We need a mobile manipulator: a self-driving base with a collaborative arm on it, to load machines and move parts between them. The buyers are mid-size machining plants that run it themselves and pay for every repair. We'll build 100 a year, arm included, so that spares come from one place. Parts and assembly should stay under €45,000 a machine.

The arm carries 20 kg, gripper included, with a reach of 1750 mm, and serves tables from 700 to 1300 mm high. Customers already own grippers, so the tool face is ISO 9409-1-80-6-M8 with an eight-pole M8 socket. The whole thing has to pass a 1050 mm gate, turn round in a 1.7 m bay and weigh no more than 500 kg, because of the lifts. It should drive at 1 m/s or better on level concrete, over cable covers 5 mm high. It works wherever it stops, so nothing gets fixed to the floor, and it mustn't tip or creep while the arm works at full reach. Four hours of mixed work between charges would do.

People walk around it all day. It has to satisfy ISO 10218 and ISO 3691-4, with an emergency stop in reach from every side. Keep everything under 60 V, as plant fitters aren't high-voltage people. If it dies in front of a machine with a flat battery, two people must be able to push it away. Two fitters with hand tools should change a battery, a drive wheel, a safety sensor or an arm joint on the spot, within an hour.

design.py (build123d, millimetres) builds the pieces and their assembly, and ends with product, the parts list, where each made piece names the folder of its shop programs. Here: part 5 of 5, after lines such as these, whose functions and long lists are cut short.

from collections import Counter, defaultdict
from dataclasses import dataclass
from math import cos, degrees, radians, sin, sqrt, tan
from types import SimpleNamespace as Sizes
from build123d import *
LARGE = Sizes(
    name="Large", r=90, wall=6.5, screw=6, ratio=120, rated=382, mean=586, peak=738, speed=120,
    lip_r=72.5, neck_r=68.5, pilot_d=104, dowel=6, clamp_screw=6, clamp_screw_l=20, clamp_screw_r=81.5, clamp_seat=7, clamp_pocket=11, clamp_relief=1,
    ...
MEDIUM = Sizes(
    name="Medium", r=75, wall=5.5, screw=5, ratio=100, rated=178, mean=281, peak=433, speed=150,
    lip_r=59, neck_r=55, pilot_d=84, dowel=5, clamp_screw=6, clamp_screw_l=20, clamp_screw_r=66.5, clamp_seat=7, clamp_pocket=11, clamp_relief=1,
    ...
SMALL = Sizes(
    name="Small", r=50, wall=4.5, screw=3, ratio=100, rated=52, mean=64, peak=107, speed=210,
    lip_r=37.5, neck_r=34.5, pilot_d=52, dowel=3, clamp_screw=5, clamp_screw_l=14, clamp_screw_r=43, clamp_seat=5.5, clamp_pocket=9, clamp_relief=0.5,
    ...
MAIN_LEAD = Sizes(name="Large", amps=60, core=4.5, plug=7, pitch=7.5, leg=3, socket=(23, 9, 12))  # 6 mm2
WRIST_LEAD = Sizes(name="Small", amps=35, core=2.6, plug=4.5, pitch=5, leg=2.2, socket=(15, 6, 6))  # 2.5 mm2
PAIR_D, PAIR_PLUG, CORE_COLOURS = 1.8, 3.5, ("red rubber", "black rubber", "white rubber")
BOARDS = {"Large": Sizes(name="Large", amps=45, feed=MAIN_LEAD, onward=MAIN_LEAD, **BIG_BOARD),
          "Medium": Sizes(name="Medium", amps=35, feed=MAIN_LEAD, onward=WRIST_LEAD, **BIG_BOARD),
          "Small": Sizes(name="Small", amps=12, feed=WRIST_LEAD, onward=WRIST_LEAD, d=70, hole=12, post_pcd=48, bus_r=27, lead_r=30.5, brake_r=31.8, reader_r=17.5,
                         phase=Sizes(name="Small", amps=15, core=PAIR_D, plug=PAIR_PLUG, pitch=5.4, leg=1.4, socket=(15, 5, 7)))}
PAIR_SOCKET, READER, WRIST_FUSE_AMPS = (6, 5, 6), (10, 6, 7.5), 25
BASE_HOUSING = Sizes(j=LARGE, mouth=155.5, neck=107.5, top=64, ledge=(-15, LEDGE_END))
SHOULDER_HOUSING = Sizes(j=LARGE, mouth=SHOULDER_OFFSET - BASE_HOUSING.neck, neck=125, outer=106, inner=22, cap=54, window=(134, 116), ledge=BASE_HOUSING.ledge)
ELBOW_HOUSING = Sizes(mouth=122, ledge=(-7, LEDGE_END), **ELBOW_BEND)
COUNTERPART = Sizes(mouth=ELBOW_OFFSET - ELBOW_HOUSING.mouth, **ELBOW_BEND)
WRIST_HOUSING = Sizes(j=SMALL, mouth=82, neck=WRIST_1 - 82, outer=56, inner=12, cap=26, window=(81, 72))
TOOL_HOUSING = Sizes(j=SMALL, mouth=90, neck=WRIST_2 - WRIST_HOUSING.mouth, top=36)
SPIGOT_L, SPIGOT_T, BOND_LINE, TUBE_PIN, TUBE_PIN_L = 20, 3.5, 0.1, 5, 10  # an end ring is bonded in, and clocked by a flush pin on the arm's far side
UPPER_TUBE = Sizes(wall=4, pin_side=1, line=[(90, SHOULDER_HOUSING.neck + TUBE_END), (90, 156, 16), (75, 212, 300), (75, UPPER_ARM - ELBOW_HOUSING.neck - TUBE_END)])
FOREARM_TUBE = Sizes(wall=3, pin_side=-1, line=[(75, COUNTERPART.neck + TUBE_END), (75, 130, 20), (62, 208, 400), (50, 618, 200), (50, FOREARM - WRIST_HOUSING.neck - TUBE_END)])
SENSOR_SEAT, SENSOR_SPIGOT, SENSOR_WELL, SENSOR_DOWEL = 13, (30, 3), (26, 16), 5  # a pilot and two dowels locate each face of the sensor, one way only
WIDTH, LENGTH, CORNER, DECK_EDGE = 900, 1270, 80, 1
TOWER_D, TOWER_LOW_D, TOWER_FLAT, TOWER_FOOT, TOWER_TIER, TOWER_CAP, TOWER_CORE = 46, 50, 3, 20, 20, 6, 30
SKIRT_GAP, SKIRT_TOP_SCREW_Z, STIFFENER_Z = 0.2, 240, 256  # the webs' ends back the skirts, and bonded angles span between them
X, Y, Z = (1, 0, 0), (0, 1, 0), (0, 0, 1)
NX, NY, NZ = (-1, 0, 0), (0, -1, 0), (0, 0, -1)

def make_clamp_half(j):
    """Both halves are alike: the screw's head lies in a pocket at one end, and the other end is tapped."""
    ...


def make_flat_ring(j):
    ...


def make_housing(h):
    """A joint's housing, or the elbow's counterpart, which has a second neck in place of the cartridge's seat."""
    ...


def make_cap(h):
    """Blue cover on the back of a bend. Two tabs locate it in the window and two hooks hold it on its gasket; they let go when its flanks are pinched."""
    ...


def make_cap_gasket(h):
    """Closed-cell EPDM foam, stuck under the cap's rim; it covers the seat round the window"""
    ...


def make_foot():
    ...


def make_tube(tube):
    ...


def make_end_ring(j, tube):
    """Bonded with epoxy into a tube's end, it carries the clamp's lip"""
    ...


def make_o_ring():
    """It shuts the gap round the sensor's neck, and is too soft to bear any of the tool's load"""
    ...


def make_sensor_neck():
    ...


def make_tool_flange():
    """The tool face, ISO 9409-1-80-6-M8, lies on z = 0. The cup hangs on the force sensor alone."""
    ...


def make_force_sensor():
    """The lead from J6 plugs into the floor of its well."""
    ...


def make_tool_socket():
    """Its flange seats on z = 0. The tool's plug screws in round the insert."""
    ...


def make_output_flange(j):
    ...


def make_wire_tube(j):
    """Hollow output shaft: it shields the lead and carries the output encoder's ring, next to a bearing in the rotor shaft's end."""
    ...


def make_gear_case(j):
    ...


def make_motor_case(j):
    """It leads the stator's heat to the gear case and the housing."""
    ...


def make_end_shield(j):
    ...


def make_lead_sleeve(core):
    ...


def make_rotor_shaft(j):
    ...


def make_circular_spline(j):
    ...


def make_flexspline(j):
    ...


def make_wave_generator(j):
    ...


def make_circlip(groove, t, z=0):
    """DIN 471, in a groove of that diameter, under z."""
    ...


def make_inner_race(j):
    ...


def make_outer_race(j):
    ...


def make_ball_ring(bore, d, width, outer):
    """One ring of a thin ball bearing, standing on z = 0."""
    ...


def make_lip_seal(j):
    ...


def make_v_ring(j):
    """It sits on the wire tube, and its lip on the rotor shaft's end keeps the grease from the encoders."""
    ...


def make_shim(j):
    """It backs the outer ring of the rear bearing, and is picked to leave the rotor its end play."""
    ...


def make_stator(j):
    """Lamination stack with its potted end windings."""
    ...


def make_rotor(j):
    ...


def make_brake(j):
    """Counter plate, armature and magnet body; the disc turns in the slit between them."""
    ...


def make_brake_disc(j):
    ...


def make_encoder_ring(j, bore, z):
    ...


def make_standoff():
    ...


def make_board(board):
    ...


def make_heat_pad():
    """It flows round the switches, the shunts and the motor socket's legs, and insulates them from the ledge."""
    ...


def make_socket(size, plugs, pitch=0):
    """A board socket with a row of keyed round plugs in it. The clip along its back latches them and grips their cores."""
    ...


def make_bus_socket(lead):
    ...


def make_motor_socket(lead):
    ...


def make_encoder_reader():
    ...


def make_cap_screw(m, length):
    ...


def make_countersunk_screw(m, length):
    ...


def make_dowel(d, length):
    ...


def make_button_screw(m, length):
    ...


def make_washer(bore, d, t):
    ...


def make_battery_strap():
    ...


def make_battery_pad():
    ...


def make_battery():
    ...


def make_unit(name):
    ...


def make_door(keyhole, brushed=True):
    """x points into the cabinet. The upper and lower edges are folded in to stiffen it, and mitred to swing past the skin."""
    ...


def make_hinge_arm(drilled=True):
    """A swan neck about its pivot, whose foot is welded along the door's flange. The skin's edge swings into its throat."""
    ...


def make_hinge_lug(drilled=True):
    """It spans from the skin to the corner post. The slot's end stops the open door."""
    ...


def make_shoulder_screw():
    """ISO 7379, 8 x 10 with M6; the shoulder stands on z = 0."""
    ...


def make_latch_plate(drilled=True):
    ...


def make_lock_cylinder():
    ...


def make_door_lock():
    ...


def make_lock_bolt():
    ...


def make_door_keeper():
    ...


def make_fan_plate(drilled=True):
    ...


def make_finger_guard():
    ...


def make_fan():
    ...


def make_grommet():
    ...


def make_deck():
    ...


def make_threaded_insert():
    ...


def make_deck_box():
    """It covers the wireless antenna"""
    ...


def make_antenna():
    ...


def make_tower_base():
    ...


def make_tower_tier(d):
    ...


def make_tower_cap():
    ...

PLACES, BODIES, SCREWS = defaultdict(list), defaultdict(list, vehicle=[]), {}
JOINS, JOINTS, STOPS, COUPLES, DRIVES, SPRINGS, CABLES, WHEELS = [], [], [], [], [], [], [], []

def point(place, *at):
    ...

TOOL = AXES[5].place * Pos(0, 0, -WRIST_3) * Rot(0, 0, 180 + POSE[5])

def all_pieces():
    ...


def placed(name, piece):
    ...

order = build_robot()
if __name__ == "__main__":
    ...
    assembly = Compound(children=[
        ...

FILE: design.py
        *placed("Hinge lug", make_hinge_lug()),  # Hinge lug
        *placed("Latch plate", make_latch_plate()),  # Latch plate
        *placed("Fan plate", make_fan_plate()),  # Fan plate
        *placed("Floor washer", make_washer(10.5, 20, 2)),  # Floor washer
        *placed("Battery", make_battery()),  # Battery
        *placed("Battery strap", make_battery_strap()),  # Battery strap
        *placed("Battery pad", make_battery_pad()),  # Battery pad
        *placed("Network switch", make_unit("Network switch")),  # Network switch
        *placed("Arm controller", make_unit("Arm controller")),  # Arm controller
        *placed("Deck", make_deck()),  # Deck
        *placed("Grommet", make_grommet()),  # Grommet
        *placed("Foot dowel", make_dowel(8, 24)),  # Foot dowel
        *placed("Tower base", make_tower_base()),  # Tower base
        *placed("Tower green", make_tower_tier(TOWER_LOW_D)),  # Tower green
        *placed("Tower amber", make_tower_tier(TOWER_D)),  # Tower amber
        *placed("Tower red", make_tower_tier(TOWER_D)),  # Tower red
        *placed("Tower cap", make_tower_cap()),  # Tower cap
        *placed("Antenna", make_antenna()),  # Antenna
        *placed("Deck box", make_deck_box()),  # Deck box
        *placed("Threaded insert", make_threaded_insert()),  # Threaded insert
        *placed("Fan", make_fan()),  # Fan
        *placed("Finger guard", make_finger_guard()),  # Finger guard
        *placed("Door lock", make_door_lock()),  # Door lock
        *placed("Lock bolt", make_lock_bolt()),  # Lock bolt
        *placed("Door keeper", make_door_keeper()),  # Door keeper
        *placed("Lock cylinder", make_lock_cylinder()),  # Lock cylinder
        *placed("Door", make_door(keyhole=False)),  # Door
        *placed("Service door", make_door(keyhole=True)),  # Service door
        *placed("Hinge arm", make_hinge_arm()),  # Hinge arm
        *placed("Shoulder screw", make_shoulder_screw()),  # Shoulder screw
        *placed("Large motor case", make_motor_case(LARGE)),  # Large motor case
        *placed("Large stator", make_stator(LARGE)),  # Large stator
        *placed("Large rotor shaft", make_rotor_shaft(LARGE)),  # Large rotor shaft
        *placed("Large rotor", make_rotor(LARGE)),  # Large rotor
        *placed("Large bearing inner", make_ball_ring(*LARGE.rotor_bearing, outer=False)),  # Large bearing inner
        *placed("Large bearing outer", make_ball_ring(*LARGE.rotor_bearing, outer=True)),  # Large bearing outer
        *placed("Large lip seal", make_lip_seal(LARGE)),  # Large lip seal
        *placed("Large shim", make_shim(LARGE)),  # Large shim
        *placed("Large end shield", make_end_shield(LARGE)),  # Large end shield
        *placed("Large lead sleeve", make_lead_sleeve(BOARDS["Large"].phase.core)),  # Large lead sleeve
        *placed("Large brake", make_brake(LARGE)),  # Large brake
        *placed("Large brake disc", make_brake_disc(LARGE)),  # Large brake disc
        *placed("Large motor encoder ring", make_encoder_ring(LARGE, LARGE.hub_d + 0.02, LARGE.motor_ring_z)),  # Large motor encoder ring
        *placed("Large wave generator", make_wave_generator(LARGE)),  # Large wave generator
        *placed("Large circlip", make_circlip(LARGE.groove_d, LARGE.clip_t)),  # Large circlip
        *placed("Large circular spline", make_circular_spline(LARGE)),  # Large circular spline
        *placed("Large gear case", make_gear_case(LARGE)),  # Large gear case
        *placed("Large output flange", make_output_flange(LARGE)),  # Large output flange
        *placed("Large wire tube", make_wire_tube(LARGE)),  # Large wire tube
        *placed("Large inner race", make_inner_race(LARGE)),  # Large inner race
        *placed("Large outer race", make_outer_race(LARGE)),  # Large outer race
        *placed("Large flexspline", make_flexspline(LARGE)),  # Large flexspline
        *placed("Large v ring", make_v_ring(LARGE)),  # Large v ring
        *placed("Large tube bearing outer", make_ball_ring(*LARGE.tube_bearing, outer=True)),  # Large tube bearing outer
        *placed("Large tube bearing inner", make_ball_ring(*LARGE.tube_bearing, outer=False)),  # Large tube bearing inner
        *placed("Large output encoder ring", make_encoder_ring(LARGE, LARGE.tube_bearing[0] + 0.02, LARGE.output_ring_z)),  # Large output encoder ring
        *placed("Standoff", make_standoff()),  # Standoff
        *placed("Large drive board", make_board(BOARDS["Large"])),  # Large drive board
        *placed("Large bus socket", make_bus_socket(MAIN_LEAD)),  # Large bus socket
        *placed("Large motor socket", make_motor_socket(BOARDS["Large"].phase)),  # Large motor socket
        *placed("Pair socket", make_socket(PAIR_SOCKET, [PAIR_PLUG])),  # Pair socket
        *placed("Encoder reader", make_encoder_reader()),  # Encoder reader
        *placed("Heat pad", make_heat_pad()),  # Heat pad
        *placed("Base housing", make_housing(BASE_HOUSING)),  # Base housing
        *placed("Shoulder housing", make_housing(SHOULDER_HOUSING)),  # Shoulder housing
        *placed("Medium motor case", make_motor_case(MEDIUM)),  # Medium motor case
        *placed("Medium stator", make_stator(MEDIUM)),  # Medium stator
        *placed("Medium rotor shaft", make_rotor_shaft(MEDIUM)),  # Medium rotor shaft
        *placed("Medium rotor", make_rotor(MEDIUM)),  # Medium rotor
        *placed("Medium bearing inner", make_ball_ring(*MEDIUM.rotor_bearing, outer=False)),  # Medium bearing inner
        *placed("Medium bearing outer", make_ball_ring(*MEDIUM.rotor_bearing, outer=True)),  # Medium bearing outer
        *placed("Medium lip seal", make_lip_seal(MEDIUM)),  # Medium lip seal
        *placed("Medium shim", make_shim(MEDIUM)),  # Medium shim
        *placed("Medium end shield", make_end_shield(MEDIUM)),  # Medium end shield
        *placed("Medium brake", make_brake(MEDIUM)),  # Medium brake
        *placed("Medium brake disc", make_brake_disc(MEDIUM)),  # Medium brake disc
        *placed("Medium motor encoder ring", make_encoder_ring(MEDIUM, MEDIUM.hub_d + 0.02, MEDIUM.motor_ring_z)),  # Medium motor encoder ring
        *placed("Medium wave generator", make_wave_generator(MEDIUM)),  # Medium wave generator
        *placed("Medium circlip", make_circlip(MEDIUM.groove_d, MEDIUM.clip_t)),  # Medium circlip
        *placed("Medium circular spline", make_circular_spline(MEDIUM)),  # Medium circular spline
        *placed("Medium gear case", make_gear_case(MEDIUM)),  # Medium gear case
        *placed("Medium output flange", make_output_flange(MEDIUM)),  # Medium output flange
        *placed("Medium wire tube", make_wire_tube(MEDIUM)),  # Medium wire tube
        *placed("Medium inner race", make_inner_race(MEDIUM)),  # Medium inner race
        *placed("Medium outer race", make_outer_race(MEDIUM)),  # Medium outer race
        *placed("Medium flexspline", make_flexspline(MEDIUM)),  # Medium flexspline
        *placed("Medium v ring", make_v_ring(MEDIUM)),  # Medium v ring
        *placed("Medium tube bearing outer", make_ball_ring(*MEDIUM.tube_bearing, outer=True)),  # Medium tube bearing outer
        *placed("Medium tube bearing inner", make_ball_ring(*MEDIUM.tube_bearing, outer=False)),  # Medium tube bearing inner
        *placed("Medium output encoder ring", make_encoder_ring(MEDIUM, MEDIUM.tube_bearing[0] + 0.02, MEDIUM.output_ring_z)),  # Medium output encoder ring
        *placed("Medium drive board", make_board(BOARDS["Medium"])),  # Medium drive board
        *placed("Elbow housing", make_housing(ELBOW_HOUSING)),  # Elbow housing
        *placed("Small motor case", make_motor_case(SMALL)),  # Small motor case
        *placed("Small stator", make_stator(SMALL)),  # Small stator
        *placed("Small rotor shaft", make_rotor_shaft(SMALL)),  # Small rotor shaft
        *placed("Small rotor", make_rotor(SMALL)),  # Small rotor
        *placed("Small bearing inner", make_ball_ring(*SMALL.rotor_bearing, outer=False)),  # Small bearing inner
        *placed("Small bearing outer", make_ball_ring(*SMALL.rotor_bearing, outer=True)),  # Small bearing outer
        *placed("Small lip seal", make_lip_seal(SMALL)),  # Small lip seal
        *placed("Small shim", make_shim(SMALL)),  # Small shim
        *placed("Small end shield", make_end_shield(SMALL)),  # Small end shield
        *placed("Small lead sleeve", make_lead_sleeve(BOARDS["Small"].phase.core)),  # Small lead sleeve
        *placed("Small brake", make_brake(SMALL)),  # Small brake
        *placed("Small brake disc", make_brake_disc(SMALL)),  # Small brake disc
        *placed("Small motor encoder ring", make_encoder_ring(SMALL, SMALL.hub_d + 0.02, SMALL.motor_ring_z)),  # Small motor encoder ring
        *placed("Small wave generator", make_wave_generator(SMALL)),  # Small wave generator
        *placed("Small circlip", make_circlip(SMALL.groove_d, SMALL.clip_t)),  # Small circlip
        *placed("Small circular spline", make_circular_spline(SMALL)),  # Small circular spline
        *placed("Small gear case", make_gear_case(SMALL)),  # Small gear case
        *placed("Small output flange", make_output_flange(SMALL)),  # Small output flange
        *placed("Small wire tube", make_wire_tube(SMALL)),  # Small wire tube
        *placed("Small inner race", make_inner_race(SMALL)),  # Small inner race

        *placed("Small outer race", make_outer_race(SMALL)),  # Small outer race
        *placed("Small flexspline", make_flexspline(SMALL)),  # Small flexspline
        *placed("Small v ring", make_v_ring(SMALL)),  # Small v ring
        *placed("Small tube bearing outer", make_ball_ring(*SMALL.tube_bearing, outer=True)),  # Small tube bearing outer
        *placed("Small tube bearing inner", make_ball_ring(*SMALL.tube_bearing, outer=False)),  # Small tube bearing inner
        *placed("Small output encoder ring", make_encoder_ring(SMALL, SMALL.tube_bearing[0] + 0.02, SMALL.output_ring_z)),  # Small output encoder ring
        *placed("Small drive board", make_board(BOARDS["Small"])),  # Small drive board
        *placed("Small bus socket", make_bus_socket(WRIST_LEAD)),  # Small bus socket
        *placed("Small motor socket", make_motor_socket(BOARDS["Small"].phase)),  # Small motor socket
        *placed("Wrist housing", make_housing(WRIST_HOUSING)),  # Wrist housing
        *placed("Tool housing", make_housing(TOOL_HOUSING)),  # Tool housing
        *placed("Upper tube", make_tube(UPPER_TUBE)),  # Upper tube
        *placed("Upper root ring", make_end_ring(LARGE, UPPER_TUBE)),  # Upper root ring
        *placed("Upper end ring", make_end_ring(MEDIUM, UPPER_TUBE)),  # Upper end ring
        *placed("Forearm tube", make_tube(FOREARM_TUBE)),  # Forearm tube
        *placed("Forearm root ring", make_end_ring(MEDIUM, FOREARM_TUBE)),  # Forearm root ring
        *placed("Forearm end ring", make_end_ring(SMALL, FOREARM_TUBE)),  # Forearm end ring
        *placed("Tube pin", make_dowel(TUBE_PIN, TUBE_PIN_L)),  # Tube pin
        *placed("Elbow counterpart", make_housing(COUNTERPART)),  # Elbow counterpart
        *placed("Tool flange", make_tool_flange()),  # Tool flange
        *placed("Tool socket", make_tool_socket()),  # Tool socket
        *placed("Force sensor", make_force_sensor()),  # Force sensor
        *placed("Sensor neck", make_sensor_neck()),  # Sensor neck
        *placed("Sensor dowel", make_dowel(SENSOR_DOWEL, 10)),  # Sensor dowel
        *placed("Tool O-ring", make_o_ring()),  # Tool O-ring
        *placed("Foot", make_foot()),  # Foot
        *placed("Large dowel", make_dowel(LARGE.dowel, 10)),  # Large dowel
        *placed("Large clamp half", make_clamp_half(LARGE)),  # Large clamp half
        *placed("Large blue ring", make_flat_ring(LARGE)),  # Large blue ring
        *placed("Large grey ring", make_flat_ring(LARGE)),  # Large grey ring
        *placed("Large black ring", make_flat_ring(LARGE)),  # Large black ring
        *placed("Medium dowel", make_dowel(MEDIUM.dowel, 10)),  # Medium dowel
        *placed("Medium clamp half", make_clamp_half(MEDIUM)),  # Medium clamp half
        *placed("Medium grey ring", make_flat_ring(MEDIUM)),  # Medium grey ring
        *placed("Medium black ring", make_flat_ring(MEDIUM)),  # Medium black ring
        *placed("Small dowel", make_dowel(SMALL.dowel, 10)),  # Small dowel
        *placed("Small clamp half", make_clamp_half(SMALL)),  # Small clamp half
        *placed("Small black ring", make_flat_ring(SMALL)),  # Small black ring
        *placed("Small grey ring", make_flat_ring(SMALL)),  # Small grey ring
        *placed("Shoulder cap", make_cap(SHOULDER_HOUSING)),  # Shoulder cap
        *placed("Elbow cap", make_cap(ELBOW_HOUSING)),  # Elbow cap
        *placed("Wrist cap", make_cap(WRIST_HOUSING)),  # Wrist cap
        *placed("Shoulder cap gasket", make_cap_gasket(SHOULDER_HOUSING)),  # Shoulder cap gasket
        *placed("Elbow cap gasket", make_cap_gasket(ELBOW_HOUSING)),  # Elbow cap gasket
        *placed("Wrist cap gasket", make_cap_gasket(WRIST_HOUSING)),  # Wrist cap gasket
        *placed("Cap screw M6x14", make_cap_screw(6, 14)),  # Cap screw M6x14
        *placed("Cap screw M6x20", make_cap_screw(6, 20)),  # Cap screw M6x20
        *placed("Cap screw M8x20", make_cap_screw(8, 20)),  # Cap screw M8x20
        *placed("Cap screw M8x12", make_cap_screw(8, 12)),  # Cap screw M8x12
        *placed("Cap screw M5x10", make_cap_screw(5, 10)),  # Cap screw M5x10
        *placed("Cap screw M3x6", make_cap_screw(3, 6)),  # Cap screw M3x6
        *placed("Cap screw M4x10", make_cap_screw(4, 10)),  # Cap screw M4x10
        *placed("Cap screw M3x8", make_cap_screw(3, 8)),  # Cap screw M3x8
        *placed("Button screw M4x10", make_button_screw(4, 10)),  # Button screw M4x10
        *placed("Button screw M3x8", make_button_screw(3, 8)),  # Button screw M3x8
        *placed("Button screw M4x8", make_button_screw(4, 8)),  # Button screw M4x8
        *placed("Cap screw M10x16", make_cap_screw(10, 16)),  # Cap screw M10x16
        *placed("Cap screw M6x10", make_cap_screw(6, 10)),  # Cap screw M6x10
        *placed("Cap screw M4x20", make_cap_screw(4, 20)),  # Cap screw M4x20
        *placed("Cap screw M4x35", make_cap_screw(4, 35)),  # Cap screw M4x35
        *placed("Countersunk screw M3x10", make_countersunk_screw(3, 10)),  # Countersunk screw M3x10
        *placed("Cap screw M3x30", make_cap_screw(3, 30)),  # Cap screw M3x30
        *placed("Cap screw M6x40", make_cap_screw(6, 40)),  # Cap screw M6x40
        *placed("Cap screw M6x16", make_cap_screw(6, 16)),  # Cap screw M6x16
        *placed("Cap screw M10x20", make_cap_screw(10, 20)),  # Cap screw M10x20
        *placed("Cap screw M6x30", make_cap_screw(6, 30)),  # Cap screw M6x30
        *placed("Cap screw M3x20", make_cap_screw(3, 20)),  # Cap screw M3x20
        *placed("Cap screw M5x35", make_cap_screw(5, 35)),  # Cap screw M5x35
        *placed("Cap screw M5x12", make_cap_screw(5, 12)),  # Cap screw M5x12
        *placed("Cap screw M5x25", make_cap_screw(5, 25)),  # Cap screw M5x25
        *placed("Cap screw M3x16", make_cap_screw(3, 16)),  # Cap screw M3x16
        *placed("Cap screw M3x12", make_cap_screw(3, 12)),  # Cap screw M3x12
        *placed("Cap screw M4x16", make_cap_screw(4, 16)),  # Cap screw M4x16
        *placed("Cap screw M10x40", make_cap_screw(10, 40)),  # Cap screw M10x40
        *placed("Cap screw M5x14", make_cap_screw(5, 14)),  # Cap screw M5x14
    ])

    product = {
        "name": "Mobile manipulator with a 20 kg collaborative arm",
        "yearly": 100,
        "pieces": all_pieces(),
        "bodies": dict(BODIES),
        "joins": JOINS,
        "joints": sorted(JOINTS, key=lambda entry: "rotor" in entry["name"]),
        "stops": STOPS,
        "couples": COUPLES,
        "springs": SPRINGS,
        "drives": DRIVES,
        "rolls": {"along": [0, -1, 0], "wheels": WHEELS},
        "tools": [{"on": "Tool flange-1", "at": point(TOOL), "payload_kg": 20}],
        # Rails
        #   Battery, 51.2 V 80 Ah: main fuse, 125 A, on 25 mm2 cores; the isolator is on the pack.
        #   Charge rail, 40 A: plate, charge relay with its 50 A fuse, the pack's charge plug. The safety controller closes the relay only in the dock; otherwise the plate is dead.
        #   Hand charging, 10 A: the upper socket by the screen, on 2.5 mm2 to the 16 A fuse on the pack's side of that relay. It revives a flat pack with every rail dead.
        #   Drive rail, 48 V, 120 A peak: fuse, two contactors in series, power block; from there wheel drive (2 x 45 A peak, 63 A fuse) and arm controller (60 A peak, 50 A fuse), on 10 mm2.
        #   Arm rail, 48 V, 50 A and 60 A peak, beside the RS-485 pair: controller, J1, J2, J3 on 6 mm2. The controller plans each move within that current.
        #   Wrist rail, 48 V, 21 A and 33 A peak: the 25 A fuse on the J3 board, then J4, J5, J6 and the tool on 2.5 mm2.
        #   Control rail, 24 V 10 A: 10 A fuse, main switch, converter; from there the arm controller's logic, and the safety controller, whose bus cables feed computer, network switch and I/O modules.
        #   Release rail, 48 V 3 A: the release supply, which a 5 A fuse of the power block keeps charged. Its own cells give the 2 A of a release for an hour, whatever is switched off or flat.
        #   No rail passes 60 V, so no metal needs an earth wire.
        # Loads
        #   Each joint motor: the bridge of its drive board, by three orange leads. At peak torque J1 and J2 take 43 A and J3 32 A on 6 mm2, a wrist 11 A on 1 mm2. Its thermistor: the white pair.
        #   Each joint brake: two switches in series on the board, one for each processor, by the red lead. Once open, it is held at half its voltage, with a quarter of its heat.
        #   Both encoder rings of a joint: the two readers under its board, one for each processor. Force sensor and tool socket: the J6 board, through its wire tube.
        #   Each wheel motor with its brake and encoder: the wheel drive, by one hybrid cable.
        #   Castors' solenoids: the release rail, through the brake relay, which the safety controller closes for travel and opens at rest; their lock contacts report back by the same leads.
        #   Release button: while held, it puts the release rail through the relay's diodes on the castors, the wheel drive's release input and the arm controller's recovery input, and its second contact
        #   keeps the contactors off. The vehicle can then be pushed, and the arm swung about J1, whose board the controller wakes. The joints that bear weight open only with their motors holding.
        #   Scanners' supply and stop signals, proximity sensors, corner lights, side stops, right deck stop and bumper: the left and right I/O modules.
        #   Scanners' data, by the green Ethernet cables, screen and service socket: the computer.
        #   Cabinet stops, rear deck stop, door locks, signal tower, fans and the arm controller's stop inputs: the cabinet's I/O module, on the safety controller's bus. Antenna: the network switch.
        #   Panel stop and start button: the safety controller. A scanner or the bumper stops the drives under power. A stop button or an unlocked door does so too, and a fixed delay later drops both contactors and with them the brakes,
        #   while the control rail stays on; the start button resets it. The doors are unlocked at the screen, and the right one also by its key, without power.
        "cables": CABLES,
        "order": order,
        "carries": [{"on": ["Deck-1"], "newtons": 1100}],
        "spec": {"grams": 420000, "volts": 51.2, "mates": [["Tool flange-1", "PCD 80"]],
                 "loads": [{"on": "Tool flange-1", "newtons": 196, "way": NZ, "at": point(TOOL)}, {"joint": "left door", "newtons": 150}, {"joint": "right door", "newtons": 150},
                           {"on": "Front skirt-1", "newtons": 300, "way": X, "at": [-WIDTH / 2, 0, STIFFENER_Z]}]},
        "show": [
            {"move": {"roll": 500}, "seconds": 1.2},
            {"move": {"base": 95, "shoulder": 25, "elbow": -30, "wrist 1": -5, "wrist 3": 90}, "seconds": 1.2},
            {"move": {"shoulder": 42, "elbow": -26, "wrist 1": 16}, "seconds": 0.6},
            {"move": {"shoulder": 0, "elbow": -35, "wrist 1": -35, "wrist 2": 70, "wrist 3": 200}, "seconds": 0.9},
            {"move": {"base": -12, "shoulder": 5, "elbow": -5, "wrist 1": 0, "wrist 2": 0, "wrist 3": 10}, "seconds": 1.2},
            {"move": {"shoulder": 16, "elbow": 5, "wrist 1": 21, "wrist 3": -170}, "seconds": 1},
            {"move": {"base": 0, "shoulder": 0, "elbow": 0, "wrist 1": 0, "wrist 3": 0, "roll": 0}, "seconds": 1.2},
        ],
    }
